**Hand-over note: two-sandwich toaster for a housewares chain**

The buyer sells to students, caravanners and small households. They want hot filled sandwiches without a grill or a pan, and have little cupboard space. He wants a mains sandwich toaster with a hinged lid, under his own label, at 200,000 a year.

What he asks for:

- Toasts two sandwiches at once, from slices up to 100 x 110 mm. Each comes out sealed at the edges and cut into two triangles, with room for at least 18 mm of thickness in the middle.
- Shut, no more than 250 x 250 mm and 95 mm high. It should also store standing on its back edge.
- No more than 1.3 kg without the lead.
- 230 V, with a BS 1363 plug. Caravan supplies are weak, so no more than 850 W. Ready to cook within 5 minutes from cold.
- It keeps its own cooking temperature, and shows when it is live and when it is ready. If the temperature control fails, it must make itself safe.
- The lid stays open by itself while both hands load bread, and the toaster must not tip.
- People overfill. It is shut by squeezing the handles in one hand, with up to 90 N, and must then stay shut unattended against the same force.
- Handles stay cool enough to hold. Cheese and fat that leak out must not collect inside.
- Must pass EN 60335-1 and EN 60335-2-9.

Price: it sells at £20, so it has to leave the factory at £7 or less, packed.

The maker is a general small-appliance firm. It has sheet-metal presses, turning, wire and spring work, die casting, thermoplastic, thermoset and rubber moulding, plating, painting and non-stick coating, and assembly lines with electrical test. Heating elements, controls, motors, cords, glass, fasteners and packaging come from approved suppliers.

**Design reasoning**

**What one squeeze does**

I size for 100 N at the handles, a little over the buyer's 90 N. The grip's middle lies 203 mm from the hinge axis and the plates' centre 74 mm, so the bread sees 100 x 203 / 74 = 274 N. The hinge takes the difference, 174 N, or 87 N on each of two hinges. With a single sandwich, 54 mm to the side, the nearer hinge takes about 87 + 274 x 54 / 133 = 198 N. Once latched, the latch carries the 100 N.

**Side by side, with the hinge behind**

The sandwiches could lie one behind the other. Two 100 mm slices, 6 mm of rims, 25 mm behind the plate for the hinge and 78 mm for the handle make 309 mm, against 250 allowed. Side by side they need a plate of 216 x 124 mm. The shut toaster is then 227 mm wide and 226 mm deep, with a finger hole 37 mm deep behind a round grip.

**Plates that seal and cut**

Each plate has four triangular pockets 8 mm deep. Around them flat lands crush the slices together, 6.5 mm apart when shut. They are about 7 mm wide at the rim and 9 mm beside the centre rib, but only 3 mm beside the diagonal ribs. The ribs' crests stop 0.25 mm short of the meeting plane on each plate, so they close to 0.5 mm and cut without striking each other. The lower rim stands 4.5 mm above its land and the upper one 2 mm, so the deeper tray holds the bread while it is loaded. Only the front rims touch; elsewhere a 0.5 mm gap lets steam out.

**The hinge belongs to the castings**

Hinging the shells would put 174 N into brittle plastic, and the ribs' 0.5 mm gap would depend on the joints between shells and plates. I cast the knuckles on the plates instead. Two steel pins, 4 mm thick, are tight in the lower knuckles and run in the upper ones. From each arm a 6 mm wide stay carries the load over the pocket's back to the heater's ridge.

**Heat, and when it stops**

Two tubular heaters of 375 W give 750 W, or 3.3 A. Each lies in a round groove on its plate's back, with both lips upset over the tube. A thermostat on each plate would control best, but the price speaks for one. The heaters have equal power and the plates are much alike, so a 180 °C disc thermostat on the upper plate switches both. A cast bridge leads heat to it from the heater.

A 240 °C thermal fuse on the lower plate lies in series with everything and opens for good if the thermostat sticks. A red lamp burns while power reaches the thermostat. A green one lies across the thermostat and lights when this opens. There is no switch or timer, again for the price. Each plate has its own earth screw.

**Shells close to a hot plate**

Glass-filled nylon 6 shells could snap together. But it melts at about 220 °C, and the bosses touch castings that I expect to reach about 200 °C, so it would need spacers and a heat shield. Phenolic doesn't melt, and lets handle and shell be one moulding. The wall is 2.2 mm, rising to 5 mm at the handles' roots. In the lid about 7 mm of air remains between heater and roof, and in the base about 12 mm between heater and floor.

A flat cover closes each handle and traps the plate's front tabs. The rear lugs are screwed down, and the tabs slide: over 133 mm the aluminium grows about 133 x 0.000023 x 160 = 0.5 mm.

**A latch that overfilling can't open**

A sprung catch moulded into the shell would have to flex at every use, which phenolic doesn't stand. The latch is therefore a separate nylon piece, turning on two 4 mm trunnions in the upper handle. Its hook overlaps the lower handle's ledge by 5.7 mm, and a small bead clicks behind another under the ledge, so it also holds with no bread inside. I estimate that the click lets go at about 8 N, still to be tested. At 100 N each trunnion carries 50 N at 1.9 mm from its collar: 95 N·mm / 6.3 mm³ = 15 MPa.

**The open lid, the leads and the worktop**

The shells' rear edges slope at 70° and 31° through the hinge axis, so they meet with the lid at 101°, resting under its own weight. The lid and raised latch then reach 61 mm behind the rear pads, while the base's middle lies 72 mm ahead of them. The halves weigh much the same, so it doesn't tip.

Some will push down on the lid's handle instead of squeezing both. With front feet under the plates, 52 mm ahead of the plates' middle, about 6 N would tip the toaster forward. They therefore stand under the lower grip, 117 mm ahead and 103 mm apart, which leaves 90 mm between them for the fingers. The weight, 10.8 N, lies about 10 mm ahead of the plates' middle and the grip's middle 129 mm, so tipping takes 10.8 x 107 / 12 = 96 N. That is only 7% over the buyer's 90 N, on an estimated weight, so it isn't shown until the parts are weighed. A sandwich's middle, 54 mm to the side, stays inside the line of the pads, 61 mm out. With its pad each front foot is 32 mm high, and 50 N from the side bends it with 1600 N·mm / 206 mm³ = 8 MPa.

Four leads cross the hinge inside a close-wound steel spring, set at a slant. Its ends stay between 57.6 and 59.9 mm apart through the whole swing, so the leads bend but are hardly pulled. The cord leaves sideways through a channel in the underside, which keeps the back free for storage. Four slots in the floor drain spills and let in air, three in the middle, 12 mm apart, and one in the hinge bay. They are 5 mm wide, as cheese may set in slots of 2 mm. Only the tip of the standards' test finger, which is 12 mm thick, goes in, and no bare live part lies within 10 mm of them.

**Making 200,000 a year**

Shells, covers and lamp holder are compression moulded in phenolic, with 1° of draft on their walls and no snaps; only the cord entry needs a side core. The plates are pressure die cast in A380 with 1.8 mm walls, 3° of draft on the skirt's outside and 5° on its inside, then coated with PTFE. The heater groove is cast with a flared mouth so that the bent tube drops in before the lips are upset.

The latch, lenses and cord clamp are injection moulded. The hinge pins are cold headed, the fuse clip comes off a progressive die, the lead guard off a spring coiler, and the foot pads are moulded in rubber. Heaters, thermostat, fuse, lamps, terminal block, cord with plug, terminals and screws are bought. Whether the phenolic presses keep up with the yearly number has to be worked out from cure times and cavities.

**Putting it together**

Pads, grommet, cord, terminal block and clamp go into the base shell. Separately, the heaters are staked into the plates, the thermostat is screwed on, the knuckles are brought together and the pins pressed in from outside. The ready-made harness, already drawn through its guard, is fitted to the plates. This unit is wired to the block, laid in the base and fixed with its cover. The lid shell gets its lenses, lamps and holder and goes onto the upper plate, then the latch and the lid cover. Electrical tests come last.

**Against the brief**

- Bread: met for size. Each half has 103 x 118 mm at the land, for slices of 100 x 110 mm. Between the raised marks on the pocket floors there is 4.5 + 2 + 8 + 8 - 2 = 20.5 mm, against 18 mm. Whether the edges seal and the ribs cut right through is to be tested.
- Size: met, 227 x 226 x 83.5 mm of the 250 x 250 x 95 mm allowed.
- Storage on the back edge: to be tested. The lid's edge stands further back than the base's, so it leans by about 8°.
- Mass: to be checked when the phenolic for more heat is chosen. I estimate about 1.1 kg, nearly half of it phenolic of 1.4 g/cm³. A glass-filled one can have 2 g/cm³ and add about 0.2 kg, which would use up the 1.3 kg.
- Power: met, 750 W at 230 V through a BS 1363 plug. Heaters 5% over give 788 W, against 850 W.
- Ready in 5 minutes: to be tested. Allowing 0.3 kg a plate, 0.3 x 960 x 160 / 375 = 123 s before losses.
- Temperature control, indication and cut-off: provided. The margins are to be tested.
- Lid open without tipping: met, at 101°, with the lid at most 61 mm behind the rear pads and the base's middle 72 mm ahead. Shut, a push on the middle of the lid's handle tips it forward at an estimated 96 N, and at the handle's front edge about 50 N is enough, which is still to be solved.
- Staying shut at 90 N: to be tested. At 100 N the latch has 15 MPa, without the notch at its collars or the creep of warm nylon, and the shells and covers, estimated at 25 MPa at most, lie in the same load path.
- Handle temperature and both standards: to be tested.
- Spills: to be tested. Fat can drain through the floor slots. Whether their 5 mm is enough for cheese is to be tried with molten cheese.
- £7: not costed. The single thermostat, the missing switch and timer, the one-piece shells and handles and the absence of heat shields serve it. The phenolic for more heat works against it.

Some weak spots stay open, and one has to go first. The lower plate has no thermostat and only follows the upper one. On first heating the pocket floors may peak near 250 °C, close to what PTFE stands. The peaks there and at the fuse, which opens at 240 °C, have to be worked out; if they are too high, the thermostat must be set lower. Without spacers, the phenolic bosses, in a grade for 180 °C, touch castings that may reach about 200 °C, so their life is to be tested. That is 20 °C too much for what holds the plates: missed. The shells and covers need a phenolic for well over 200 °C; the grade has to be chosen, and it adds cost. The long lever multiplies the hand's force by 2.74, so a careless squeeze loads plates and hinge hard; their strength is still to be calculated. And a push of about 50 N on the front edge of the lid's handle, 10 mm ahead of the grip's middle, still tips the toaster forward. To stand 90 N there, the front feet must come about 10 mm forward, and the room for fingers between them be settled again.

Not yet in the model that follows:

- the phenolic for more heat, which holds up its release;
- the front feet further forward.

design.py (build123d, millimetres) builds the pieces and their assembly, and ends with product, the parts list, where each made piece names the folder of its shop programs. Its other words: bodies: what moves as one, the first standing still; joins: how the copies of a body hold; joints: a tree, each at 0 in the pose drawn; holds_by: the pair that keeps a setting, or hand, or load; flexible: thin and springy; stops: copies that meet at the end of a range; followers: pushed along until they touch; springs: their two ends; cables: drawn only; order: each copy with the way it comes from, and how far; show: about six seconds of the product at work; set: formed after fitting; prop: only held or worked on; limbs: a latch, tab or flap that bends as part of its piece; yearly: how many are made in a year; spec: the ratings, loads, sizes and flows of such a product; turn: leaves its place by turning. Part 1 of 2:

FILE: design.py
from collections import namedtuple
from functools import cache
from math import atan2, cos, degrees, hypot, radians, sin, sqrt, tan

from build123d import *


# Shells, covers and plates are drawn face up, from the middle of the plane in which the plates meet.
# Their heights are depths below that plane. Those of the lid are turned over in the assembly.
MEET_Z = 50
HINGE_Y = 74
# A half: depths of its handle's face, its plate's land and its plate's skirt; its dome; its rear wall; where its hinge ear
# begins; the slope of its rear edge; its knuckles; its end of the wire guard, and the relief for this in its rear wall.
Half = namedtuple("Half", "face land skirt dome dome_r dome_y rear ear_y stop knuckle_x guard_x relief")
BASE = Half(face=3, land=4.5, skirt=11, dome=43, dome_r=380, dome_y=9, rear=80, ear_y=65, stop=70, knuckle_x=70, guard_x=20, relief=15)
LID = Half(face=1, land=2, skirt=8.5, dome=33.5, dome_r=520, dome_y=10, rear=87, ear_y=63, stop=31, knuckle_x=62.6, guard_x=28, relief=9.5)
OPEN = BASE.stop + LID.stop  # the sloping rear edges of the shells meet

# Shells and handle covers
WALL, DRAFT, PLAY = 2.2, 1, 0.2
FRONT_R, FRONT_Y, SIDE_R, CORNER_R, EDGE_R = 113.5, -27, 1200, 6, 3.5
GRIP_R, HOLE_R, HOLE_Y, HOLE_END_R = 91.5, 130, -81, 13.5
STEP_Y, SIDE_GAP, SILL_X, EAR_GAP, EAR_R = -62.6, 1, 108.5, 0.5, 2.5
NOTCH_X, NOTCH_Y = 18.5, -124
ROOT_SCREW, GRIP_SCREW = (83, -79), (33.5, -123.5)
HANDLE_SCREWS = [(side * x, y) for side in (-1, 1) for x, y in (ROOT_SCREW, GRIP_SCREW)]
SEAT_D, SEAT_DEPTH, COVER_BOSS_D, COVER_BOSS_H = 6.4, 2.4, 9.5, 4.2
BOSS_D, PILOT_D, CHIP_ROOM, CLEAR_D = 7, 2.5, 1.4, 3.4
HANDLE_SCREW_L, TAPPER_L, PLATE_SCREW_L = 8, 9.5, 13
SCREEN_Y, RIB_T, RIB_DEPTH, RIB_DRAFT = 59, 1.4, 22, 0.6  # a screen keeps fingers from the terminals
WINDOW_OFF, WINDOW_W, WINDOW_H, EARTH_WINDOW_X, EARTH_WINDOW_W, EARTH_WINDOW_H = 3, 17, 11, -22, 29, 5.5
RELIEF_W, CREST_DEPTH = 48, 12.2
ROOT_X, ROOT_Y, ROOT_T = 75, -80, 5  # the roots of the handles
DRAINS, DRAIN_L, DRAIN_W, DRAIN_PITCH = 3, 24, 5, 12
FOOT_X, FOOT_Y, FOOT_D, FOOT_H = 51.5, -117, 11, 34.5  # the front feet stand under the grip, with room for fingers between them
REAR_FOOT_X, REAR_FOOT_Y, REAR_FOOT_H, LEG_LIFT = 67, 72.5, 20, 0.6  # the rear legs stand just clear of the worktop, on pads between them
FEET = [(side * x, y) for x, y in ((FOOT_X, FOOT_Y), (REAR_FOOT_X, REAR_FOOT_Y)) for side in (-1, 1)]
PAD_H, PAD_PLUG_D, PAD_PLUG_H, PAD_RIB_R, PAD_GRIP = 1.5, 7, 5, 1, 0.5
LEG_X, LEG_TOP_Y, LEG_FOOT_Y, LEG_H, LEG_R, LEG_T, LEG_CLEAR = 105, 57, 64, 25, 5, 3.2, 4
GROOVE_Y, GROOVE_W, GROOVE_DEPTH = -17, 4, 0.9
VENT_X, VENT_Y, VENT_D = 96.5, 69, 5.5

# Latch
LATCH_Y, LATCH_DEPTH, LATCH_SWING = -130, 7, 90
LATCH_W, LATCH_T, FLAP_T, FLAP_Z, BARREL_R, HEEL_Y, NOSE_Z = 33, 2, 2.8, -6.7, 4.5, 6.35, 6.05
HOOK_Y, HOOK_Z, HOOK_LEAD, THUMB_Y, THUMB_Z, CHEEK_Y = -20.5, -0.5, 33, -30, -3.5, -14
BEAD_Z, BEAD_H, BEAD_FLANK = -1.6, 0.25, 1.2  # the hook's bead is low enough to strip from the mould
GRIP_RIBS, GRIP_RIB_R = (-25.2, -27.2), 0.5
TRUNNION_D, COLLAR_D, SLOT_W, LATCH_DRAFT, FINGER_L = 4, 7, 1.8, 0.6, 6
FINGER_DEPTH = LATCH_DEPTH - (TRUNNION_D + PLAY) / 2
BEAM_R, BEAM_W, BEAM_END, BEAM_RIB_DEPTH, BEAM_POST = 109.2, 14, 55, 8.5, (50, -116)
LEDGE_Y, LEDGE_T, LEDGE_RAMP = -136.2, 1.2, 35  # the ledge is a plain ramp that reaches to the hook's root
CATCH_Y, CATCH_W, CATCH_H = -134.8, 0.5, 0.6  # a bead under the ledge's front edge
HOOK_DRAW = 0.25  # the catch springs the shut hook and the handles by this, less the trunnions' play
CATCH_DEPTH = HOOK_DRAW - HOOK_Y - LATCH_DEPTH

# Plates
PLATE_W, PLATE_D, PLATE_R, PLATE_T, RIM_T = 216, 124, 7, 1.8, 1.5
CAST_DRAFT, CORE_DRAFT, RIM_DRAFT = 3, 5, 12
POCKET_DEPTH, COVE_R, LAND_W, DIAGONAL_LAND = 8, 12, 10.5, 4.5
MOUTH_R, FLOOR_R = 6.5, 3
CREST_W, CREST_GAP, ROOT_R = 0.9, 0.25, 0.8
MARK, MARK_TIPS, MARK_R, MARK_H = (35, -27), [(24, -37), (62, -37), (24.5, 10)], 1, 1
KNUCKLE_R, KNUCKLE_W, KNUCKLE_DRAFT, ARM_DEPTH = 5, 7.4, 1.5, 3
LUG_Y, LUG_D, LUG_H = 66.5, 8, 5
FIX_X, EARTH_X, SPARE_X = 43, -32, -4  # lugs for the plate screws and the earth screw, and a spare one
TAB_X, TAB_Y, TAB_W, TAB_T, PEG_D = 83, -66.5, 12, 2, 5
STUD_Y, STUD_D, STUD_H, TAP_D, TAP_DEPTH = 12, 6.2, 7, 3, 7  # M3 fixings 24 apart of a disc thermostat
BRIDGE_W = 4.5
STAY_W, STAY_H, STAY_KNEE_Y = 6, 2.5, 45
PIN_D, PIN_L, PIN_HEAD_D, PIN_HEAD_H, PIN_TIGHT, PIN_PLAY, KNURL_L = 4, 14, 7.5, 2.5, 0.08, 0.1, 6.5

# Electrical parts
HEATER_D, LOOP_X, LOOP_Y, LOOP_R, COLD_END_X, TERMINAL_X = 6.5, 75, 27, 20, 22, 15
LIP_T, LIP_H, LIP_FLARE, LIP_END_X, CORE_W, STAKE_SINK = 1.2, 2.9, 10, 30, 3, 0.76
RIDGE_W = HEATER_D + 2 * (LIP_H * tan(radians(LIP_FLARE)) + LIP_T)
SPADE_W, SPADE_T, SPADE_L, RECEPTACLE_L, HEATER_TAB, STAT_TAB, STAT_TAB_Z = 4.8, 0.8, 6.5, 15, 10, 15.5, 13.6
FUSE_X, FUSE_Y, FUSE_D, FUSE_L, CRADLE_L, CRADLE_W, FLANGE_T = -3.5, 3, 5, 32, 12, 7.6, 0.5
CLIP_X, CLIP_T, CLIP_W, CLIP_R, CLIP_TAIL, CLIP_LEG, CLIP_GRIP = 7.5, 0.3, 8, 2, 4, 4, 0.5
CLIP_REACH, FUSE_DEPTH = CLIP_X - FUSE_X + CRADLE_W / 2 + 0.5, BASE.land + PLATE_T + STUD_H + CLIP_GRIP - FUSE_D / 2
LAMP_X, LAMP_Y, LAMP_SEAT, LAMP_D, LAMP_L = 13, -52, 21, 4.2, 10
LENS_D, LENS_H, LENS_T, LENS_FLANGE_D, HOLDER_T = 7.4, 10.2, 1.2, 10, 2
GUIDE_FRONT_Y, GUIDE_REAR_Y, GUIDE_REAR_DEPTH, GUIDE_SLOT, LAMP_SLEEVE_D, LAMP_SLEEVE_DEPTH = -39.5, -14, 22, 3.6, 3.5, 27.2
CORD_X, CORD_Y, CORD_DEPTH, CORD_D, GROMMET_D, CHANNEL_W = -36, 46, 30.5, 6.5, 9, 14
CLAMP_X, CLAMP_PITCH, CLAMP_W, CLAMP_T, CLAMP_GAP = -25.5, 15, 8, 3, 5.4
BLOCK_X, BLOCK_Y, BLOCK_SEAT, BLOCK_L, BLOCK_W, BLOCK_H, BLOCK_WEB, POLE_PITCH = 6, 42, 35.5, 28, 14, 9, 3.5, 10
CLAMP_SCREWS = [(CLAMP_X, CORD_Y + side * CLAMP_PITCH / 2) for side in (-1, 1)]
BLOCK_SCREWS = [(BLOCK_X, BLOCK_Y + side * POLE_PITCH / 2) for side in (-1, 1)]
GUARD_R, GUARD_WIRE, GUARD_Y, GUARD_DEPTH, SLEEVE_D = 3.4, 0.6, 67, 16.5, 5.4
TAIL_L, EYE_R, EYE_ANGLE = 8.5, 2.1, 300
TAG_T, TAG_L, TAG_D, WASHER_T = 0.6, 12, 3.6, 0.4
PLUG_AT = (-60, 190, 0)

TOAST_T = BASE.land + LID.land - PLAY  # a sandwich's sealed edge

ON_BASE = Pos(0, 0, MEET_Z)
ON_LID = Pos(0, HINGE_Y, MEET_Z) * Rot(-OPEN, 0, 0) * Pos(0, -HINGE_Y, 0) * Rot(0, 180, 0)
DOWN = Rot(180, 0, 0)
STANDING, HANGING = (Align.CENTER, Align.CENTER, Align.MIN), (Align.CENTER, Align.CENTER, Align.MAX)

# The wire guard slants from plate to plate. From each end a tail runs level to an eye under a screw.
GUARD_ENDS = [on * Pos(h.guard_x, GUARD_Y, -GUARD_DEPTH) for on, h in ((ON_BASE, BASE), (ON_LID, LID))]
GUARD_WAY = GUARD_ENDS[1].position - GUARD_ENDS[0].position
TAIL_WAY = Vector(0, 0, 1).cross(GUARD_WAY).normalized()
GUARD_PLANE = Plane(GUARD_ENDS[0].position, x_dir=GUARD_WAY.cross(TAIL_WAY), z_dir=GUARD_WAY)
TAIL_ROOT = GUARD_PLANE.x_dir * GUARD_R
EYE = TAIL_ROOT + TAIL_WAY * TAIL_L + TAIL_WAY.rotate(Axis.Z, 90) * EYE_R


def level(depth):
    return Plane.XY.offset(-depth)


def slope(angle):
    return tan(radians(angle))


def pair(x, *rest):
    return [(-x, *rest), (x, *rest)]


def drafted(amount, angle, mode=Mode.ADD):
    """Extrudes the last sketch along z, its sides leaning in by angle."""
    prisms = []
    for prism in extrude(amount=amount, mode=Mode.PRIVATE).solids():
        foot = prism.faces().sort_by(Axis.Z, reverse=amount < 0)[0]
        sides = prism.faces().filter_by(Plane.XY, reverse=True)
        prisms.append(prism.draft(sides, Plane(foot.center(), z_dir=(0, 0, amount)), angle))
    return add(prisms, mode=mode)


def hand_hole(grow):
    with BuildSketch() as hole:
        with Locations((0, FRONT_Y)):
            Circle(GRIP_R + grow)
        with Locations((0, HOLE_Y + HOLE_R)):
            Circle(HOLE_R - grow, mode=Mode.SUBTRACT)
        fillet(hole.vertices(), HOLE_END_R + grow)
    return hole.sketch


def outline(h, inset):
    """A shell seen from above: a round front, gently bowed sides and a straight back."""
    x, run = FRONT_R - inset, h.rear - inset - FRONT_Y
    rear_x = FRONT_R - SIDE_R + sqrt((SIDE_R - inset) ** 2 - run ** 2)
    with BuildSketch() as plan:
        with BuildLine():
            ThreePointArc((-x, FRONT_Y), (0, FRONT_Y - x), (x, FRONT_Y))
            for side in (-1, 1):
                TangentArc((side * x, FRONT_Y), (side * rear_x, h.rear - inset), tangent=(0, 1))
            Line(*pair(rear_x, h.rear - inset))
        make_face()
        fillet(plan.vertices().group_by(Axis.Y)[-1], CORNER_R - inset)
    return plan.sketch


def root_flat(h):
    """A flat across the inside of the dome thickens the wall smoothly toward the root of the handle."""
    centre, run = Vector(0, h.dome_y, h.dome_r - h.dome), ROOT_Y - h.dome_y
    way = Vector(ROOT_X, run, -sqrt(h.dome_r ** 2 - ROOT_X ** 2 - run ** 2)).normalized()
    with BuildPart() as flat:
        with Locations(Plane(centre + way * (h.dome_r - ROOT_T), z_dir=way)):
            Cylinder(ROOT_X, 2 * ROOT_T, align=STANDING)
    return flat.part


@cache
def tub(h, inset):
    """A shell's outer body or, with an inset, the room in it."""
    with BuildPart() as body:
        with BuildSketch():
            add(outline(h, inset))
        drafted(-MEET_Z, DRAFT)
        with Locations((0, h.dome_y, h.dome_r - h.dome)):
            Sphere(h.dome_r - inset, rotation=(0, -90, 0), mode=Mode.INTERSECT)
        with BuildSketch(level(MEET_Z)):
            add(hand_hole(inset + MEET_Z * slope(DRAFT)))
        drafted(MEET_Z, DRAFT, mode=Mode.SUBTRACT)
        if inset == WALL:
            add([root_flat(h), root_flat(h).mirror(Plane.YZ)], mode=Mode.SUBTRACT)
        walls = body.faces().filter_by(lambda face: abs(face.normal_at().Z) < 0.5)
        dome = (body.faces() - walls).sort_by(Axis.Z)[:-1]
        fillet([edge for edge in dome.edges() if edge in walls.edges()], EDGE_R - inset)
        # The latch notch. The bridge between it and the hand hole is solid.
        with BuildSketch(level(MEET_Z)):
            with Locations((0, NOTCH_Y + MEET_Z * slope(DRAFT) + (20 if inset else 0))):
                Rectangle(2 * (NOTCH_X + inset + MEET_Z * slope(DRAFT)), 50, align=(Align.CENTER, Align.MAX))
        drafted(MEET_Z, DRAFT, mode=Mode.SUBTRACT)
    return body.part


def above_rim(h):
    """All that lies above a shell's rim: high at the handle, low beside the plate, an ear at the hinge, then the lid stop."""
    side, reach = h.skirt + SIDE_GAP, h.rear + 2 - HINGE_Y
    with BuildPart() as air:
        with BuildSketch(Plane.YZ) as rim:
            Polygon((-200, -h.face), (STEP_Y, -h.face), (STEP_Y + 0.5, -side), (h.ear_y - 0.5, -side), (h.ear_y, -EAR_GAP),
                    (HINGE_Y + EAR_GAP / slope(h.stop), -EAR_GAP), (HINGE_Y + reach, -reach * slope(h.stop)),
                    (200, -reach * slope(h.stop)), (200, 60), (-200, 60), align=None)
            fillet(rim.vertices().sort_by_distance((h.ear_y, -side, 0))[0], EAR_R)
        extrude(amount=200, both=True)
        with BuildSketch():
            with Locations((0, h.rear)):
                Rectangle(RELIEF_W, 4 * WALL)
        drafted(-h.relief, CAST_DRAFT)
        if h is BASE:
            with BuildSketch():  # the steep stop ends in a land on the rear wall, not in a feather edge
                with Locations((0, h.rear)):
                    Rectangle(2 * LEG_X, 4 * WALL)
            drafted(-CREST_DEPTH, CAST_DRAFT)
    return air.part


def cord_channel(grow):
    """The cord leaves sideways along a channel in the underside, so the toaster can be stored on its back."""
    height = MEET_Z - CORD_DEPTH + CHANNEL_W / 2 + grow
    with BuildPart() as channel:
        with BuildSketch(level(MEET_Z)):
            with Locations((CORD_X + grow + (MEET_Z - CORD_DEPTH) * slope(DRAFT), CORD_Y)):
                Rectangle(FRONT_R, CHANNEL_W + 2 * grow + 2 * height * slope(DRAFT), align=(Align.MAX, Align.CENTER))
        drafted(height, DRAFT)
        fillet(channel.edges().group_by(Axis.Z)[-1].filter_by(Axis.X), CHANNEL_W / 2 - 1 + grow)
    return channel.part


def screw_bosses(h):
    """Place and depth of each boss that takes a screw, and how far this screw goes in."""
    bosses = [(x, y, h.face + COVER_BOSS_H, HANDLE_SCREW_L - COVER_BOSS_H + SEAT_DEPTH) for x, y in HANDLE_SCREWS]
    bosses += pair(FIX_X, LUG_Y, h.skirt, PLATE_SCREW_L - LUG_H)
    if h is LID:
        return bosses + [(0, LAMP_Y, LAMP_SEAT - LENS_T, HANDLE_SCREW_L - HOLDER_T)]
    bosses += [(x, y, CORD_DEPTH - CLAMP_GAP / 2, TAPPER_L - CLAMP_T) for x, y in CLAMP_SCREWS]
    return bosses + [(x, y, BLOCK_SEAT, TAPPER_L - BLOCK_WEB) for x, y in BLOCK_SCREWS]


def fittings(h):
    """Bosses, posts and ribs inside a shell."""
    with BuildPart() as inner:
        for x, y, depth, _ in screw_bosses(h):
            with Locations((x, y, -depth)):
                Cone(BOSS_D / 2 + MEET_Z * slope(DRAFT), BOSS_D / 2, MEET_Z, align=HANGING)
        with Locations(*pair(*ROOT_SCREW, -h.face - COVER_BOSS_H)):  # the bosses at the handle's roots are stouter
            Cone(COVER_BOSS_D / 2 + MEET_Z * slope(DRAFT), COVER_BOSS_D / 2, MEET_Z, align=HANGING)
        with Locations(*pair(TAB_X, TAB_Y, -h.skirt)):
            Cone(PEG_D / 2 + MEET_Z * slope(DRAFT), PEG_D / 2, MEET_Z, align=HANGING)
        root = RIB_T + 2 * (MEET_Z - h.skirt) * slope(RIB_DRAFT)
        with BuildSketch(level(MEET_Z)):
            with Locations((0, SCREEN_Y)):
                Rectangle(2 * FRONT_R, root)
        drafted(MEET_Z - h.skirt - 2 * SIDE_GAP, RIB_DRAFT)
        with BuildSketch(level(MEET_Z)):
            with Locations(*pair(FIX_X, SCREEN_Y)):
                Rectangle(root, 40, align=(Align.CENTER, Align.MIN))
        drafted(MEET_Z - RIB_DEPTH, RIB_DRAFT)
        for x, width, height in ((h.guard_x + WINDOW_OFF, WINDOW_W, WINDOW_H), (EARTH_WINDOW_X, EARTH_WINDOW_W, EARTH_WINDOW_H)):
            with BuildSketch():
                with Locations((x, SCREEN_Y)):
                    Rectangle(width, 5)
            drafted(-h.skirt - height, DRAFT, mode=Mode.SUBTRACT)
        if h is BASE:
            with BuildSketch(level(MEET_Z)):  # saddle under the cord
                with Locations((CLAMP_X, CORD_Y)):
                    Rectangle(3.5, CLAMP_PITCH)
            drafted(MEET_Z - CORD_DEPTH - CLAMP_GAP / 2, DRAFT)
            add(cord_channel(WALL))
            with BuildSketch(level(MEET_Z)):  # the bowed sides are filled out to a flat sill beside the plate's skirt
                with Locations(*pair(SILL_X + WALL * 2, 0)):
                    Rectangle(WALL * 4 + 2 * (MEET_Z - h.skirt) * slope(DRAFT), 2 * SCREEN_Y)
            drafted(MEET_Z - h.skirt, DRAFT)
        else:
            with Locations(*pair(LAMP_X, LAMP_Y, -LAMP_SEAT)):
                Cone(LENS_D - 1, LENS_D - 1.5, LENS_H + 2, align=HANGING)
            with Locations(*pair(*BEAM_POST, -FINGER_DEPTH)):  # the cover's beams bear on these
                Cone(PEG_D / 2 + MEET_Z * slope(DRAFT), PEG_D / 2, MEET_Z, align=HANGING)
            # Two forks grip the lamp leads' sleeve against the roof, where it crosses the heater
            for y, depth in ((GUIDE_FRONT_Y, LAMP_SEAT - LENS_T - HOLDER_T), (GUIDE_REAR_Y, GUIDE_REAR_DEPTH)):
                with BuildSketch(level(h.dome)):
                    with Locations(*pair(GUIDE_SLOT - 0.3, y)):
                        Rectangle(GUIDE_SLOT, WALL + 0.2)
                drafted(h.dome - depth, DRAFT)
        add(tub(h, WALL / 2), mode=Mode.INTERSECT)
    return inner.part


def shell(h, legs=()):
    with BuildPart() as body:
        add([tub(h, 0), *legs])
        add(tub(h, WALL), mode=Mode.SUBTRACT)
        add(fittings(h))
        for x, y, depth, engaged in screw_bosses(h):
            with Locations((x, y, -depth)):
                Cylinder(PILOT_D / 2, engaged + CHIP_ROOM, align=HANGING, mode=Mode.SUBTRACT)
    return body.part


def rear_legs():
    """The side walls run down to the floor at the rear corners, joined by the rear wall."""
    with BuildPart() as legs:
        with BuildSketch():
            add(outline(BASE, 0.1))
        drafted(-MEET_Z, DRAFT)
        with BuildSketch(Plane.YZ) as side:
            knee, top = (LEG_TOP_Y, LEG_H - MEET_Z), -BASE.skirt - 2 * SIDE_GAP
            Polygon((LEG_FOOT_Y, LEG_LIFT - MEET_Z), (BASE.rear, LEG_LIFT - MEET_Z), (BASE.rear, top), (LEG_TOP_Y - LEG_H, top), (LEG_TOP_Y - LEG_H, knee[1] + 4), knee, align=None)
            fillet(side.vertices().sort_by_distance(knee)[0], LEG_R)
        extrude(amount=FRONT_R, both=True, mode=Mode.INTERSECT)
        with BuildSketch(level(MEET_Z)):
            RectangleRounded(2 * LEG_X, 2 * (BASE.rear - LEG_T), CORNER_R - WALL)
        drafted(MEET_Z, DRAFT, mode=Mode.SUBTRACT)
        with BuildSketch(level(MEET_Z)):
            Rectangle(2 * LEG_X - 8, 2 * (BASE.rear + LEG_CLEAR))
        drafted(LEG_CLEAR, 15, mode=Mode.SUBTRACT)
    return legs.part


def round_feet():
    """Four feet with sockets for pads, and two pips. The front feet stand under the grip, and the rear wall braces the others."""
    sole = PAD_H - MEET_Z
    with BuildPart() as feet:
        for x, y, height in ((FOOT_X, FOOT_Y, FOOT_H), (REAR_FOOT_X, REAR_FOOT_Y, REAR_FOOT_H)):
            with Locations(*pair(x, y, sole)):
                Cone(FOOT_D / 2, FOOT_D / 2 + height * slope(2 * DRAFT), height, align=STANDING)
                Cylinder(PAD_PLUG_D / 2, PAD_PLUG_H + 0.5, align=STANDING, mode=Mode.SUBTRACT)
                Cone(PAD_PLUG_D / 2 - 0.2, PAD_PLUG_D / 2 - 0.6, height - 6, align=STANDING, mode=Mode.SUBTRACT)
        with Locations(*[(x, y, -BASE.dome - WALL) for x, y in BLOCK_SCREWS]):  # pips over the ends of the block's screws
            Cone(BOSS_D / 2, BOSS_D / 2 + PLAY, 3 * WALL, align=STANDING)
    return feet.part


def above_ledge():
    """The lower notch opens upward from its catch."""
    with BuildPart() as recess:
        with BuildSketch():
            with Locations((0, NOTCH_Y + 0.5)):
                Rectangle(2 * NOTCH_X + 1, 40, align=(Align.CENTER, Align.MAX))
        drafted(LEDGE_T - CATCH_DEPTH, DRAFT)
    return recess.part

def ledge():
    """The catch in the lower notch. Its ramp turns a hanging latch aside. The hook's bead clicks under the bead at its front
    edge, which comes to rest by the hook's root, outside the latch's axis, so the load draws the hook in."""
    tip, under, root = -CATCH_DEPTH, CATCH_H - CATCH_DEPTH, NOTCH_Y + 1
    chin = tip + (CATCH_Y - LEDGE_Y) * slope(HOOK_LEAD)
    top = chin + LEDGE_T + (LATCH_Y - LEDGE_Y) * slope(LEDGE_RAMP)
    with BuildPart() as catch:
        with BuildSketch(Plane.YZ) as side:
            Polygon((root, under), (root, top), (LATCH_Y, top), (LEDGE_Y + 0.05, chin + LEDGE_T), (LEDGE_Y, chin), (CATCH_Y, tip),
                    (CATCH_Y + CATCH_W, tip), (CATCH_Y + CATCH_W + CATCH_H, under), align=None)
            fillet(side.vertices().group_by(Axis.Y)[0], 0.5)
        extrude(amount=NOTCH_X + 1, both=True)
    return catch.part

def make_base_shell():
    with BuildPart() as base:
        add(shell(BASE, [rear_legs(), round_feet()]))
        add(above_ledge(), mode=Mode.SUBTRACT)
        add(ledge())
        add([above_rim(BASE), cord_channel(0)], mode=Mode.SUBTRACT)
        with Locations((CORD_X, CORD_Y, -CORD_DEPTH)):  # cord entry
            Cylinder(GROMMET_D / 2, 8, rotation=(0, 90, 0), mode=Mode.SUBTRACT)
        with BuildSketch(level(MEET_Z)):  # spills drain and air comes in at the lowest points of the floor and the hinge bay
            with Locations((0, BASE.dome_y)), GridLocations(DRAIN_PITCH, 0, DRAINS, 1):
                SlotOverall(DRAIN_L, DRAIN_W, rotation=90)
            with Locations((0, SCREEN_Y + WALL + DRAIN_W / 2)):
                SlotOverall(DRAIN_L, DRAIN_W)
        extrude(amount=MEET_Z - BLOCK_SEAT, mode=Mode.SUBTRACT)
    return base.part


def make_lid_shell():
    with BuildPart() as lid:
        add(shell(LID))
        add(above_rim(LID), mode=Mode.SUBTRACT)
        with BuildSketch(Plane.YZ):  # seats for the latch's trunnions
            with Locations((LATCH_Y, -LATCH_DEPTH)):
                Circle(TRUNNION_D / 2 + PLAY)
                Polygon(*pair(TRUNNION_D / 2 + PLAY, 0)[::-1], *pair(TRUNNION_D / 2 + 2 * PLAY, LATCH_DEPTH), align=None)
        extrude(amount=NOTCH_X + WALL + 1, both=True, mode=Mode.SUBTRACT)
        with BuildSketch(level(LID.dome)):  # a groove down each side
            with Locations(*pair(FRONT_R + 2 - GROOVE_DEPTH - LID.dome * slope(DRAFT), GROOVE_Y)):
                Rectangle(4, GROOVE_W + 1)
        drafted(LID.dome, DRAFT, mode=Mode.SUBTRACT)
        with Locations(*pair(VENT_X, VENT_Y, 0)):
            Cylinder(VENT_D / 2, LID.dome, align=HANGING, mode=Mode.SUBTRACT)
        with Locations(*pair(LAMP_X, LAMP_Y, -LAMP_SEAT)):
            Cylinder(LENS_D / 2, LID.dome, align=HANGING, mode=Mode.SUBTRACT)
            Cone(LENS_D / 2, LENS_D / 2 + PLAY, 6.5, align=HANGING, mode=Mode.SUBTRACT)
    return lid.part


def bands(radius, width, start):
    """Two arcs that follow the grip, from either side of the notch outward."""
    with BuildSketch() as arcs:
        with Locations((0, FRONT_Y)):
            Circle(radius)
            Circle(radius - width, mode=Mode.SUBTRACT)
            Rectangle(2 * BEAM_END, FRONT_R, align=(Align.CENTER, Align.MAX), mode=Mode.INTERSECT)
            Rectangle(2 * start, 2 * FRONT_R, mode=Mode.SUBTRACT)
    return arcs.sketch


def cover(h):
    """A flat arch that lies flush between the walls of a handle."""
    gap = WALL + PLAY
    with BuildPart() as arch:
        with BuildSketch(level(h.face)):
            add(outline(h, gap))
            add(hand_hole(gap), mode=Mode.SUBTRACT)
            with Locations((0, STEP_Y)):
                Rectangle(2 * FRONT_R, 2 * FRONT_R, align=(Align.CENTER, Align.MAX), mode=Mode.INTERSECT)
            with Locations((0, NOTCH_Y)):
                Rectangle(2 * (NOTCH_X + gap), 40, mode=Mode.SUBTRACT)
        drafted(-WALL, DRAFT)
        with Locations(*[(x, y, -h.face) for x, y in HANDLE_SCREWS]):
            Cone(COVER_BOSS_D / 2 - 0.2, COVER_BOSS_D / 2, COVER_BOSS_H, align=HANGING)
        with Locations(*pair(TAB_X, TAB_Y, -h.face)):  # the plate's tabs slide under these pegs as it warms
            Cone(PEG_D / 2, PEG_D / 2 + 0.2, h.skirt - TAB_T - PLAY - h.face, align=HANGING)
        if h is LID:
            # Fingers shut the trunnions in. Each leads the latch's pull into a ribbed beam, which runs past its screw to a post
            with BuildSketch(level(h.face)):
                with Locations(*pair(NOTCH_X + PLAY + FINGER_L / 2, LATCH_Y)):
                    Rectangle(FINGER_L, TRUNNION_D + PLAY)
            drafted(h.face - FINGER_DEPTH, DRAFT)
            with BuildSketch(level(h.face)):
                add(bands(BEAM_R, BEAM_W, NOTCH_X + gap + PLAY))
            drafted(h.face - FINGER_DEPTH, DRAFT)
            with BuildSketch(level(h.face)):
                add([bands(r, WALL, NOTCH_X + gap + 2) for r in (BEAM_R, BEAM_R - BEAM_W + WALL)])
            drafted(h.face - BEAM_RIB_DEPTH, DRAFT)
        with Locations(*[(x, y, -h.face) for x, y in HANDLE_SCREWS]):
            Cone(SEAT_D / 2 - 0.15, SEAT_D / 2, SEAT_DEPTH, align=HANGING, mode=Mode.SUBTRACT)
            Cone(CLEAR_D / 2, CLEAR_D / 2 + 0.15, COVER_BOSS_H, align=HANGING, mode=Mode.SUBTRACT)
    return arch.part


def make_base_cover():
    return cover(BASE)


def make_lid_cover():
    return cover(LID)


def latch_blank():
    """The latch's outline with its round thumb tab, drafted both ways from the axis."""
    shoulder = HOOK_Y - FLAP_T - 0.2
    with BuildPart() as blank:
        with BuildSketch():
            with BuildLine():
                Polyline((-LATCH_W / 2, shoulder), *pair(LATCH_W / 2, HEEL_Y), (LATCH_W / 2, shoulder))
                ThreePointArc((LATCH_W / 2, shoulder), (0, THUMB_Y), (-LATCH_W / 2, shoulder))
            make_face()
        drafted(12, 0.75)
        mirror(about=Plane.XY)
    return blank.part


def make_latch():
    """Drawn open, about its axis. Its heel stops it open and its nose stops it shut, both on the back of the notch."""
    back, hook, crest = FLAP_Z - FLAP_T, HOOK_Y - FLAP_T, (HOOK_Y + BEAD_H, BEAD_Z)
    with BuildPart() as latch:
        with BuildSketch(Plane.YZ) as side:
            Polygon((HEEL_Y, back), (HEEL_Y, FLAP_Z), (BARREL_R + 0.2, FLAP_Z), (BARREL_R, 0), (-BARREL_R + SLOT_W, 0), (-BARREL_R + SLOT_W - 0.1, NOSE_Z),
                    (-BARREL_R + 0.2, NOSE_Z), (-BARREL_R, 0), (-7, -0.5), (CHEEK_Y, FLAP_Z), (HOOK_Y, FLAP_Z), (HOOK_Y, BEAD_Z - BEAD_FLANK), crest,
                    (crest[0] - (HOOK_Z - BEAD_Z) * slope(HOOK_LEAD), HOOK_Z), (hook + 0.5, HOOK_Z),
                    (hook, THUMB_Z), (THUMB_Y, THUMB_Z), (THUMB_Y, THUMB_Z - LATCH_T), (hook, THUMB_Z - LATCH_T), (hook + 0.2, back), align=None)
            for corner, radius in (((hook, back), 2), (crest, 0.8), ((HOOK_Y, FLAP_Z), 0.7), ((hook, THUMB_Z - LATCH_T), 0.5)):
                fillet(side.vertices().sort_by_distance(corner)[0], radius)
            with Locations(*[(y, THUMB_Z) for y in GRIP_RIBS]):
                Circle(GRIP_RIB_R)
            Circle(BARREL_R)
        extrude(amount=LATCH_W / 2, both=True)
        add(latch_blank(), mode=Mode.INTERSECT)
        for y, width in ((-SLOT_W, SLOT_W), (SLOT_W, SLOT_W), ((CHEEK_Y - BARREL_R - 1) / 2, 1 - CHEEK_Y - BARREL_R)):  # cored between the cheeks
            with BuildSketch(Plane.XY.offset(BARREL_R + 0.5)):
                with Locations((0, y)):
                    Rectangle(LATCH_W - 2 * LATCH_T, width)
            drafted(FLAP_Z - BARREL_R - 0.5, LATCH_DRAFT, mode=Mode.SUBTRACT)
        for side in (-1, 1):
            with Locations(Rot(0, 90 * side, 0) * Pos(0, 0, LATCH_W / 2 - 1)):
                Cylinder(COLLAR_D / 2, NOTCH_X - PLAY - LATCH_W / 2 + 1, align=STANDING)
                Cylinder(TRUNNION_D / 2, NOTCH_X + WALL - LATCH_W / 2 + 2, align=STANDING)
    return latch.part


def triangle(leg_inset, diagonal_inset, radius):
    """A quarter of the plate, between the centre rib, the front rim and a diagonal rib."""
    w, d = PLATE_W / 2, PLATE_D
    share = 1 - diagonal_inset * hypot(w, d) / (w * d)
    with BuildSketch() as cell:
        with Locations((0, -d / 2)):
            Polygon((leg_inset, leg_inset), (w * (share - leg_inset / d), leg_inset), (leg_inset, d * (share - leg_inset / w)), align=None)
        fillet(cell.vertices(), radius)
    return cell.sketch


@cache
def pocket(grow):
    """A pocket below its land at z = 0, or with grow its back. The sides are coved."""
    mouth = sqrt(COVE_R ** 2 - (COVE_R - POCKET_DEPTH) ** 2)
    with BuildPart() as bowl:
        for a in map(radians, (76, 58, 40, 22, 4)):
            inset = mouth - (COVE_R + grow) * sin(a)
            with BuildSketch(level(POCKET_DEPTH - COVE_R + (COVE_R + grow) * cos(a))):
                add(triangle(LAND_W + inset, DIAGONAL_LAND + inset, FLOOR_R + (MOUTH_R - FLOOR_R + grow) * sin(a)))
        loft()
    return bowl.part


def mark():
    """The three-armed ridge on a pocket's floor."""
    ways = [Vector(tip).sub(MARK).normalized() for tip in MARK_TIPS]
    star = [p for k in range(3) for p in (MARK_TIPS[k], Vector(MARK) + (ways[k] + ways[(k + 1) % 3]).normalized() * MARK_R)]
    with BuildSketch(level(POCKET_DEPTH)) as foot:
        Polygon(*star, align=None)
    with BuildPart() as ridge:
        loft([foot.sketch.face(), Vertex(*MARK, MARK_H - POCKET_DEPTH)])
    return ridge.part


def four(shape, depth):
    """A feature of one pocket at all four."""
    right = [shape.moved(Pos(0, 0, -depth)), shape.moved(Pos(PLATE_W / 2, 0, -depth) * Rot(0, 0, 180))]
    return right + [s.mirror(Plane.YZ) for s in right]


def cutting_ribs(h):
    """Bevelled ribs down the middle and along both diagonals."""
    diagonal, turn = hypot(PLATE_W / 2, PLATE_D), degrees(atan2(PLATE_W / 2, PLATE_D))
    height = h.land - CREST_GAP
    with BuildSketch() as section:
        Trapezoid(CREST_W + 2 * height * slope(RIM_DRAFT), height, 90 - RIM_DRAFT, align=(Align.CENTER, Align.MIN))
        Rectangle(5, 0.5, align=(Align.CENTER, Align.MAX))
        fillet(section.vertices().group_by(Axis.Y)[1].sort_by(Axis.X)[1:3], ROOT_R)
    with BuildPart() as ribs:
        for x, length, angle in ((0, PLATE_D - 2.4, 0), (PLATE_W / 4, diagonal - 8.4, turn), (-PLATE_W / 4, diagonal - 8.4, -turn)):
            with BuildSketch(Plane(Location((x, 0, -h.land), angle) * Rot(90, 0, 0))):
                add(section.sketch)
            extrude(amount=length / 2, both=True)
    return ribs.part


def knuckle_slabs(h):
    with BuildPart() as slabs:
        with BuildSketch(level(h.skirt)):
            with Locations(*pair(h.knuckle_x, HINGE_Y)):
                Rectangle(KNUCKLE_W, 40)
        drafted(h.skirt + KNUCKLE_R + 1, KNUCKLE_DRAFT)
    return slabs.part


def knuckles(h):
    """Two hinge barrels on arms from the rear skirt."""
    root = PLATE_D / 2 - 1
    with BuildPart() as arms:
        with BuildSketch(Plane.YZ):
            with Locations((HINGE_Y, 0)):
                Circle(KNUCKLE_R)
            Polygon((root, -h.skirt), (LUG_Y, -h.skirt), (HINGE_Y + 2, 1 - KNUCKLE_R), (HINGE_Y, 0), (HINGE_Y - 3, -ARM_DEPTH + 2), (root, -ARM_DEPTH), align=None)
        extrude(amount=PLATE_W / 2, both=True)
        add(knuckle_slabs(h), mode=Mode.INTERSECT)
    return arms.part


def stays(h):
    """A rib carries each hinge arm on past the skirt and the shell's screen, over the back of a pocket, to the heater's ridge."""
    back, reach = h.land + PLATE_T, (HEATER_D + LIP_T) / 2
    crest = back + POCKET_DEPTH + STAY_H
    with BuildPart() as ribs:
        with BuildSketch(level(back)):
            with Locations(*pair(h.knuckle_x, 0)):
                Rectangle(STAY_W, LUG_Y, align=(Align.CENTER, Align.MIN))
            RectangleRounded(2 * (LOOP_X + reach), 2 * (LOOP_Y + reach), LOOP_R + reach, mode=Mode.SUBTRACT)
        drafted(back - crest, CAST_DRAFT)
        with BuildSketch(Plane.YZ):
            Polygon((LUG_Y, -h.skirt), (SCREEN_Y - RIB_T, -h.skirt - SIDE_GAP), (STAY_KNEE_Y, -crest), (LUG_Y, -crest), align=None)
        extrude(amount=PLATE_W / 2, both=True, mode=Mode.SUBTRACT)
    return ribs.part


def heater_depth(h):
    return h.land + POCKET_DEPTH + PLATE_T + HEATER_D / 2


def heater_loop():
    with BuildLine() as loop:
        FilletPolyline((COLD_END_X, LOOP_Y), (LOOP_X, LOOP_Y), (LOOP_X, -LOOP_Y), (-LOOP_X, -LOOP_Y), (-LOOP_X, LOOP_Y), (-COLD_END_X, LOOP_Y), radius=LOOP_R)
    return loop.line


def channel(staked):
    """A ridge that beds the heater in a round groove, and leads its heat into pockets and lands alike. Between the pockets a
    slot cores it out. As cast, a flared mouth leads the bent loop in; the press drives this home and upsets both lips all
    along, so that their tips flow down into the wedges over the tube."""
    root, tip = POCKET_DEPTH + (PLATE_T + HEATER_D) / 2, LIP_H - STAKE_SINK * staked
    with BuildPart() as ridge:
        with BuildSketch(Plane.YZ.shift_origin((0, LOOP_Y, 0)).offset(COLD_END_X)):
            with Locations((0, root)):
                Trapezoid(RIDGE_W + 2 * (root + LIP_H) * slope(CAST_DRAFT), root + tip, 90 + CAST_DRAFT, align=(Align.CENTER, Align.MAX))
            Circle(HEATER_D / 2, mode=Mode.SUBTRACT)
            Trapezoid(CORE_W, root + 1, 90 - CAST_DRAFT, align=(Align.CENTER, Align.MIN), mode=Mode.SUBTRACT)
            if not staked:
                Polygon(*pair(HEATER_D / 2, 0)[::-1], *pair(RIDGE_W / 2 - LIP_T, -LIP_H), align=None, mode=Mode.SUBTRACT)
        sweep(path=heater_loop())
        with BuildSketch(level(LIP_H)):
            with Locations((0, LOOP_Y)):
                Rectangle(2 * LIP_END_X, 20)
        drafted(LIP_H + root + 1, CAST_DRAFT, mode=Mode.SUBTRACT)
    return ridge.part


def lugs(h):
    return [-FIX_X, FIX_X, EARTH_X] + [SPARE_X] * (h is LID)


def studs(h):
    """Tips of the tapped studs on a plate's back: for the wire guard, and for the fuse clip or the thermostat."""
    tip = -h.land - PLATE_T - STUD_H
    eye = (round(h.guard_x + EYE.X, 1), round(GUARD_Y + EYE.Y, 1), round(EYE.Z + GUARD_WIRE / 2 - GUARD_DEPTH, 2))
    return [eye, (0, STUD_Y, tip), (0, -STUD_Y, tip)] if h is LID else [eye, (CLIP_X, FUSE_Y, tip)]


@cache
def casting(h, staked):
    """A tray with a rim and a skirt, four pockets, and the heater's channel on its back."""
    back = h.land + PLATE_T
    rim = h.skirt * slope(CAST_DRAFT) + RIM_T
    with BuildPart() as cast:
        with BuildSketch(level(h.skirt)):
            RectangleRounded(PLATE_W, PLATE_D, PLATE_R)
        drafted(h.skirt, CAST_DRAFT)
        with BuildSketch(level(h.skirt)):
            RectangleRounded(PLATE_W - 2 * RIM_T, PLATE_D - 2 * RIM_T, PLATE_R - RIM_T)
        drafted(h.skirt - back, CORE_DRAFT, mode=Mode.SUBTRACT)
        fillet(cast.faces().filter_by(Plane.XY).sort_by_distance((0, 0, -back))[0].edges(), 1)
        add(four(pocket(PLATE_T), h.land))
        add(stays(h))
        with Locations((0, 0, -heater_depth(h))):
            add(channel(staked))
        with BuildSketch():
            RectangleRounded(PLATE_W - 2 * rim, PLATE_D - 2 * rim, PLATE_R - rim)
        drafted(-h.land, RIM_DRAFT, mode=Mode.SUBTRACT)
        fillet(cast.faces().filter_by(Plane.XY).sort_by_distance((0, 0, -h.land))[0].edges(), 1)
        with Locations((0, 2 * PLATE_R, 0)):  # only the front rims meet: steam gets out, and the hinge isn't prised
            Box(PLATE_W, PLATE_D, 2 * CREST_GAP, mode=Mode.SUBTRACT)
        add(four(pocket(0), h.land), mode=Mode.SUBTRACT)
        add(four(mark(), h.land))
        add(cutting_ribs(h))
        add(knuckles(h))
        with BuildSketch(level(h.skirt)):
            with Locations(*[(x, LUG_Y) for x in lugs(h)]):
                Circle(LUG_D / 2)
                Rectangle(LUG_D, LUG_Y - PLATE_D / 2 + 1, align=(Align.CENTER, Align.MAX))
        drafted(LUG_H, CAST_DRAFT)
        with BuildSketch(level(h.skirt)):  # front tabs
            with Locations(*pair(TAB_X, TAB_Y + 1)):
                Rectangle(TAB_W, 9)
        drafted(TAB_T, CORE_DRAFT)
        for x, y, z in studs(h):
            with Locations((x, y, z)):
                Cone(STUD_D / 2, STUD_D / 2 - (z + back) * slope(CAST_DRAFT), -z - back, align=STANDING)
        if h is BASE:
            with BuildSketch(level(back)):  # a cradle for the thermal fuse, and two horns that keep its clip from turning
                with Locations((FUSE_X, FUSE_Y)):
                    RectangleRounded(CRADLE_W + 0.4, CRADLE_L, 1)
            drafted(back - FUSE_DEPTH + 0.5, CAST_DRAFT)
            with BuildSketch(level(back)):
                with Locations((FUSE_X + FUSE_D + 0.3, FUSE_Y)), GridLocations(0, CLIP_W + 2.3, 1, 2):
                    RectangleRounded(FUSE_D, 2.6, 1)
            drafted(-STUD_H - 1.2, CAST_DRAFT)
            with Locations((FUSE_X, FUSE_Y, -FUSE_DEPTH)):
                Cylinder(FUSE_D / 2, CRADLE_L + 1, rotation=(90, 0, 0), mode=Mode.SUBTRACT)
        else:
            with BuildSketch(level(back)):  # a bridge leads the heater's heat to the thermostat, which so opens before the pockets overheat
                with Locations((0, -STUD_Y)):
                    Rectangle(BRIDGE_W, LOOP_Y - STUD_Y - RIDGE_W / 2 + LIP_T, align=(Align.CENTER, Align.MAX))
            drafted(0.5 - STUD_H, CAST_DRAFT)
    return cast.part


def plate(h, staked=True, drilled=True):
    with BuildPart() as part:
        add(casting(h, staked))
        if drilled:
            with Locations((0, HINGE_Y, 0)):
                Cylinder(PIN_D / 2, PLATE_W, rotation=(0, 90, 0), mode=Mode.SUBTRACT)
            for x in lugs(h):
                with Locations((x, LUG_Y, -h.skirt)):
                    Cylinder((TAP_D if x == EARTH_X else CLEAR_D) / 2, LUG_H, align=STANDING, mode=Mode.SUBTRACT)
            with Locations(*studs(h)):
                Cylinder(TAP_D / 2, TAP_DEPTH, align=STANDING, mode=Mode.SUBTRACT)
    return part.part


def make_lower_plate():
    return plate(BASE)


def make_upper_plate():
    return plate(LID)


def make_hinge_pin():  # the knurl is drawn plain
    """Knurled under its head, where it is tight in the lower plate. The upper plate turns on its tip."""
    tight, running = (PIN_D + PIN_TIGHT) / 2, (PIN_D - PIN_PLAY) / 2
    with BuildPart() as pin:
        with BuildSketch(Plane.XZ) as half:
            Polygon((0, -PIN_L), (running - 0.4, -PIN_L), (running, 0.6 - PIN_L), (running, -KNURL_L - 0.3), (tight, -KNURL_L), (tight, 0),
                    (PIN_HEAD_D / 2, 0), (PIN_HEAD_D / 2, PIN_HEAD_H), (0, PIN_HEAD_H), align=None)
            fillet(half.vertices().group_by(Axis.X)[-1].sort_by(Axis.Y)[-1], 0.8)
        revolve(axis=Axis.Z)
    return pin.part


def make_foot_pad():
    with BuildPart() as pad:
        Cylinder(FOOT_D / 2 - 0.5, PAD_H, align=STANDING)
        fillet(pad.edges().sort_by(Axis.Z)[0], 1)
        Cylinder(PAD_PLUG_D / 2 + 0.05, PAD_H + PAD_PLUG_H, align=STANDING)
        chamfer(pad.edges().sort_by(Axis.Z)[-1], 0.6)
        with Locations((0, 0, PAD_H)), PolarLocations(PAD_PLUG_D / 2 + PAD_GRIP - PAD_RIB_R, 6):  # ribs that crush in the socket
            Cone(PAD_RIB_R, PAD_RIB_R - PAD_GRIP / 2, PAD_PLUG_H - 1, align=STANDING)
    return pad.part


def make_cord_clamp():
    with BuildPart() as clamp:
        with BuildSketch():
            SlotCenterToCenter(CLAMP_PITCH, CLAMP_W)
        drafted(CLAMP_T, DRAFT)
        with BuildSketch():  # the tooth that bites the sheath
            Rectangle(CORD_D + 2, 2)
        drafted(-0.6, 30)
        with Locations(*pair(CLAMP_PITCH / 2, 0, CLAMP_T)):
            Hole(CLEAR_D / 2)
    return clamp.part

def make_lens():
    lean = LENS_H * slope(DRAFT)
    with BuildPart() as lens:
        Cone(LENS_D / 2, LENS_D / 2 - lean, LENS_H, align=STANDING)
        fillet(lens.edges().sort_by(Axis.Z)[-1], LENS_T)
        Cylinder(LENS_FLANGE_D / 2, LENS_T, align=HANGING)
        with Locations((0, 0, -LENS_T)):
            Cone(LENS_D / 2 - LENS_T, LENS_D / 2 - LENS_T - lean, LENS_H, align=STANDING, mode=Mode.SUBTRACT)
    return lens.part


def make_lamp_holder():
    """One screw holds both lenses and shuts the lamps in them. Its slots go over the wired lamps, and its tongue closes the
    front fork, which keeps it from turning."""
    with BuildPart() as holder:
        with BuildSketch():
            SlotCenterToCenter(2 * LAMP_X, LENS_FLANGE_D)
            Rectangle(GUIDE_SLOT - 0.4, GUIDE_FRONT_Y - LAMP_Y + WALL / 2, align=(Align.CENTER, Align.MIN))
            with Locations(*pair(LAMP_X, LENS_FLANGE_D / 2)):
                SlotCenterToCenter(LENS_FLANGE_D, LAMP_D - 1.2, rotation=90, mode=Mode.SUBTRACT)
        drafted(HOLDER_T, DRAFT)
        Hole(CLEAR_D / 2)
    return holder.part

def make_fuse_clip():
    """A leaf, drawn free: fitted, the fuse lifts it by CLIP_GRIP."""
    with BuildPart() as clip:
        with BuildSketch(Plane.YZ) as side:
            Polygon((-CLIP_TAIL, 0), (-CLIP_TAIL, -CLIP_T), (CLIP_REACH + CLIP_T, -CLIP_T), (CLIP_REACH + CLIP_T, CLIP_LEG), (CLIP_REACH, CLIP_LEG), (CLIP_REACH, 0), align=None)
            fillet(side.vertices().sort_by_distance((CLIP_REACH, 0, 0))[0], CLIP_R)
            fillet(side.vertices().sort_by_distance((CLIP_REACH + CLIP_T, -CLIP_T, 0))[0], CLIP_R + CLIP_T)
        extrude(amount=CLIP_W / 2, both=True)
        Hole(CLEAR_D / 2)
    return clip.part


def guard_eye():
    with BuildLine() as wire:
        tail = Line(TAIL_ROOT, TAIL_ROOT + TAIL_WAY * TAIL_L)
        JernArc(tail @ 1, TAIL_WAY, EYE_R, EYE_ANGLE)
    return wire.line


def make_wire_guard():  # a close-wound spring round the leads; its coils are drawn as a plain tube
    with BuildPart() as end:
        with BuildSketch(Plane(TAIL_ROOT, z_dir=TAIL_WAY)):
            Circle(GUARD_WIRE / 2)
        sweep(path=guard_eye())
    with BuildPart() as guard:
        with Locations((0, 0, GUARD_WAY.length / 2)):
            Cylinder(GUARD_R + 0.35, GUARD_WAY.length + 0.7)
            Hole(GUARD_R - 0.35)
        add([GUARD_PLANE.location.inverse() * place * end.part for place in GUARD_ENDS])
    return guard.part


def make_heater():  # a tab 4.8 wide is welded to each pin
    with BuildPart() as heater:
        with BuildSketch(Plane((COLD_END_X, LOOP_Y, 0), z_dir=(1, 0, 0))):
            Circle(HEATER_D / 2)
        sweep(path=heater_loop())
        with Locations(*pair(TERMINAL_X + SPADE_W / 2, LOOP_Y)):
            Cylinder(1.25, 2 * SPADE_W, rotation=(0, 90, 0))
        with Locations(*pair(TERMINAL_X, LOOP_Y)):
            Box(SPADE_W, HEATER_TAB, SPADE_T, align=(Align.CENTER, Align.MIN, Align.CENTER))
    return heater.part


def make_receptacle():  # pushes on a tab of 4.8 x 0.8; its crimp takes two leads
    along = (Align.MIN, Align.CENTER, Align.CENTER)
    with BuildPart() as receptacle:
        Box(RECEPTACLE_L, 6.6, 3.2, align=along)
        Box(SPADE_L, SPADE_W, SPADE_T - 0.05, align=along, mode=Mode.SUBTRACT)
    return receptacle.part


def make_thermostat():  # sensing face 16 across, M3 fixings 24 apart, tabs 4.8 wide
    # Free, its bracket stands 0.3 over the studs, so the screws press its face on the plate; drawn as fitted
    with BuildPart() as stat:
        Cylinder(8, 12, align=STANDING)
        with BuildSketch(Plane.XY.offset(STUD_H)):
            SlotCenterToCenter(2 * STUD_Y, 7, rotation=90)
            with Locations((0, -STUD_Y), (0, STUD_Y)):
                Circle(CLEAR_D / 2, mode=Mode.SUBTRACT)
        extrude(amount=FLANGE_T)
        with Locations(*pair(4, 0, 12)):
            Cylinder(1.5, STAT_TAB_Z - 12, align=STANDING)
        with Locations(*pair((STAT_TAB + 2) / 2, 0, STAT_TAB_Z)):
            Box(STAT_TAB - 2, SPADE_W, SPADE_T)
    return stat.part


def make_thermal_fuse():  # a can of 4 x 11 in a sleeve that runs on over its legs and crimps
    with BuildPart() as fuse:
        Cylinder(FUSE_D / 2, FUSE_L, rotation=(90, 0, 0))
        chamfer(fuse.edges().filter_by(GeomType.CIRCLE), 1)
    return fuse.part


def make_neon_lamp():
    with BuildPart() as lamp:
        Cylinder(LAMP_D / 2, LAMP_L, align=STANDING)
        fillet(lamp.edges().sort_by(Axis.Z)[-1], 2)
    return lamp.part


def make_terminal_block():
    with BuildPart() as block:
        Box(BLOCK_W, BLOCK_L, BLOCK_H, align=STANDING)
        with Locations((0, 0, BLOCK_H)):
            with GridLocations(0, POLE_PITCH, 1, 2):
                CounterBoreHole(CLEAR_D / 2, 3, BLOCK_H - BLOCK_WEB)
            with GridLocations(BLOCK_W / 2, POLE_PITCH, 2, 3):
                Hole(1.75, 2)
    return block.part


def make_earth_tag():
    with BuildPart() as tag:
        with BuildSketch():
            Circle(3.2)
            Rectangle(TAG_L, TAG_D - 1, align=(Align.MIN, Align.CENTER))
            Circle(1.6, mode=Mode.SUBTRACT)
        extrude(amount=TAG_T)
        with Locations((TAG_L - 2.5, 0, TAG_D / 2 + 0.1)):
            Cylinder(TAG_D / 2, 5, rotation=(0, 90, 0))
    return tag.part


def make_lock_washer():
    with BuildPart() as washer:
        Cylinder(3, WASHER_T, align=STANDING)
        Hole(1.6)
    return washer.part


def make_grommet():
    with BuildPart() as grommet:
        Cylinder(GROMMET_D / 2, WALL + 3)
        with Locations((0, 0, -WALL / 2 - 0.75), (0, 0, WALL / 2 + 0.75)):
            Cylinder(GROMMET_D / 2 + 1.5, 1.5)
        Hole(CORD_D / 2)
    return grommet.part


def make_plug():  # BS 1363
    with BuildPart() as plug:
        with BuildSketch() as body:
            Trapezoid(50, 48, 80)
            fillet(body.vertices(), 9)
        extrude(amount=21)
        fillet(plug.edges().group_by(Axis.Z)[0], 4)
        with Locations(*pair(11.1, -9, 21)):
            Box(6.35, 4, 17.7, align=STANDING)
        with Locations((0, 13.2, 21)):
            Box(4, 8, 22.7, align=STANDING)
    return plug.part


def pan_screw(d, length, point):
    """Pan head with a cross recess."""
    with BuildPart() as screw:
        Cylinder(2.75, 2.4, align=STANDING)
        fillet(screw.edges().sort_by(Axis.Z)[-1], 1.1)
        Cylinder(d / 2, length, align=HANGING)
        chamfer(screw.edges().sort_by(Axis.Z)[0], point)
        with BuildSketch(Plane.XY.offset(2.4)):
            Rectangle(3.2, 0.9)
            Rectangle(0.9, 3.2)
        extrude(amount=-1.4, mode=Mode.SUBTRACT)
    return screw.part


def make_sandwich():
    """One toasted half."""
    with BuildPart() as toast:
        with BuildSketch():
            add(triangle(3.8, 1.7, 4))
        extrude(amount=TOAST_T / 2)
        fillet(toast.edges().group_by(Axis.Z)[-1], 1.5)
        with Locations(Pos(0, 0, TOAST_T / 2)):
            add((pocket(-0.3) - mark()).mirror(Plane.XY))
        mirror(about=Plane.XY)
    return toast.part


if __name__ == "__main__":
    tapper, m3, heater, pad, pin = pan_screw(2.9, TAPPER_L, 1.1), pan_screw(TAP_D, 6, 0.35), make_heater(), make_foot_pad(), make_hinge_pin()
    tag, washer, lens, lamp, toast = make_earth_tag(), make_lock_washer(), make_lens(), make_neon_lamp(), make_sandwich()
    halves = ((ON_BASE, BASE), (ON_LID, LID))
    upper_back, receptacle = LID.land + PLATE_T, make_receptacle()
    short_tapper, long_tapper = pan_screw(2.9, HANDLE_SCREW_L, 1.1), pan_screw(2.9, PLATE_SCREW_L, 1.1)
    # Where the lock washers lie. Those of the earth screws go under the tags, and bite into the castings
    earth_seats = [on * Pos(EARTH_X, LUG_Y, -h.skirt) * DOWN for on, h in halves]
    guard_seats = [on * Pos(studs(h)[0]) * DOWN * Pos(0, 0, GUARD_WIRE) for on, h in halves]
    thermostat_seats = [ON_LID * Pos(tip) * DOWN * Pos(0, 0, FLANGE_T) for tip in studs(LID)[1:]]
    clip_seat, locked = ON_BASE * Pos(studs(BASE)[1]) * DOWN * Pos(0, 0, CLIP_T), Pos(0, 0, WASHER_T)
    pin_x = BASE.knuckle_x + KNUCKLE_W / 2 - (BASE.skirt - PIN_HEAD_D / 2) * slope(KNUCKLE_DRAFT)
    clamp_depth = CORD_DEPTH - CLAMP_GAP / 2
    tabs = [on * Pos(x, y, -heater_depth(h)) * Rot(0, 0, 90) for on, h in halves for x, y in pair(TERMINAL_X, LOOP_Y + HEATER_TAB - SPADE_L)]
    tabs += [ON_LID * Rot(0, 0, turn) * Pos(STAT_TAB - SPADE_L, 0, -upper_back - STAT_TAB_Z) for turn in (180, 0)]
    assembly = Compound(children=[
        ON_BASE * make_base_shell(),  # Base shell-1
        ON_LID * make_lid_shell(),  # Lid shell-1
        ON_BASE * make_base_cover(),  # Base cover-1
        ON_LID * make_lid_cover(),  # Lid cover-1
        ON_BASE * make_lower_plate(),  # Lower plate-1
        ON_LID * make_upper_plate(),  # Upper plate-1
        ON_LID * Pos(0, LATCH_Y, -LATCH_DEPTH) * make_latch(),  # Latch-1
        *[Pos(side * pin_x, HINGE_Y, MEET_Z) * Rot(0, 90 * side, 0) * pin for side in (-1, 1)],  # Hinge pin
        GUARD_PLANE.location * make_wire_guard(),  # Wire guard-1
        *[Pos(x, y, 0) * pad for x, y in FEET],  # Foot pad
        *[on * Pos(0, 0, -heater_depth(h)) * heater for on, h in halves],  # Heater
        ON_LID * Pos(0, 0, -upper_back) * DOWN * make_thermostat(),  # Thermostat-1
        *[tab * receptacle for tab in tabs],  # Receptacle
        ON_BASE * Pos(FUSE_X, FUSE_Y, -FUSE_DEPTH) * make_thermal_fuse(),  # Thermal fuse-1
        ON_BASE * Pos(studs(BASE)[1]) * Rot(0, 0, 90) * make_fuse_clip(),  # Fuse clip-1
        ON_LID * Pos(LAMP_X, LAMP_Y, -LAMP_SEAT) * DOWN * lens,  # Red lens-1
        ON_LID * Pos(-LAMP_X, LAMP_Y, -LAMP_SEAT) * DOWN * lens,  # Green lens-1
        ON_LID * Pos(LAMP_X, LAMP_Y, LENS_T - LAMP_SEAT) * DOWN * lamp,  # Power lamp-1
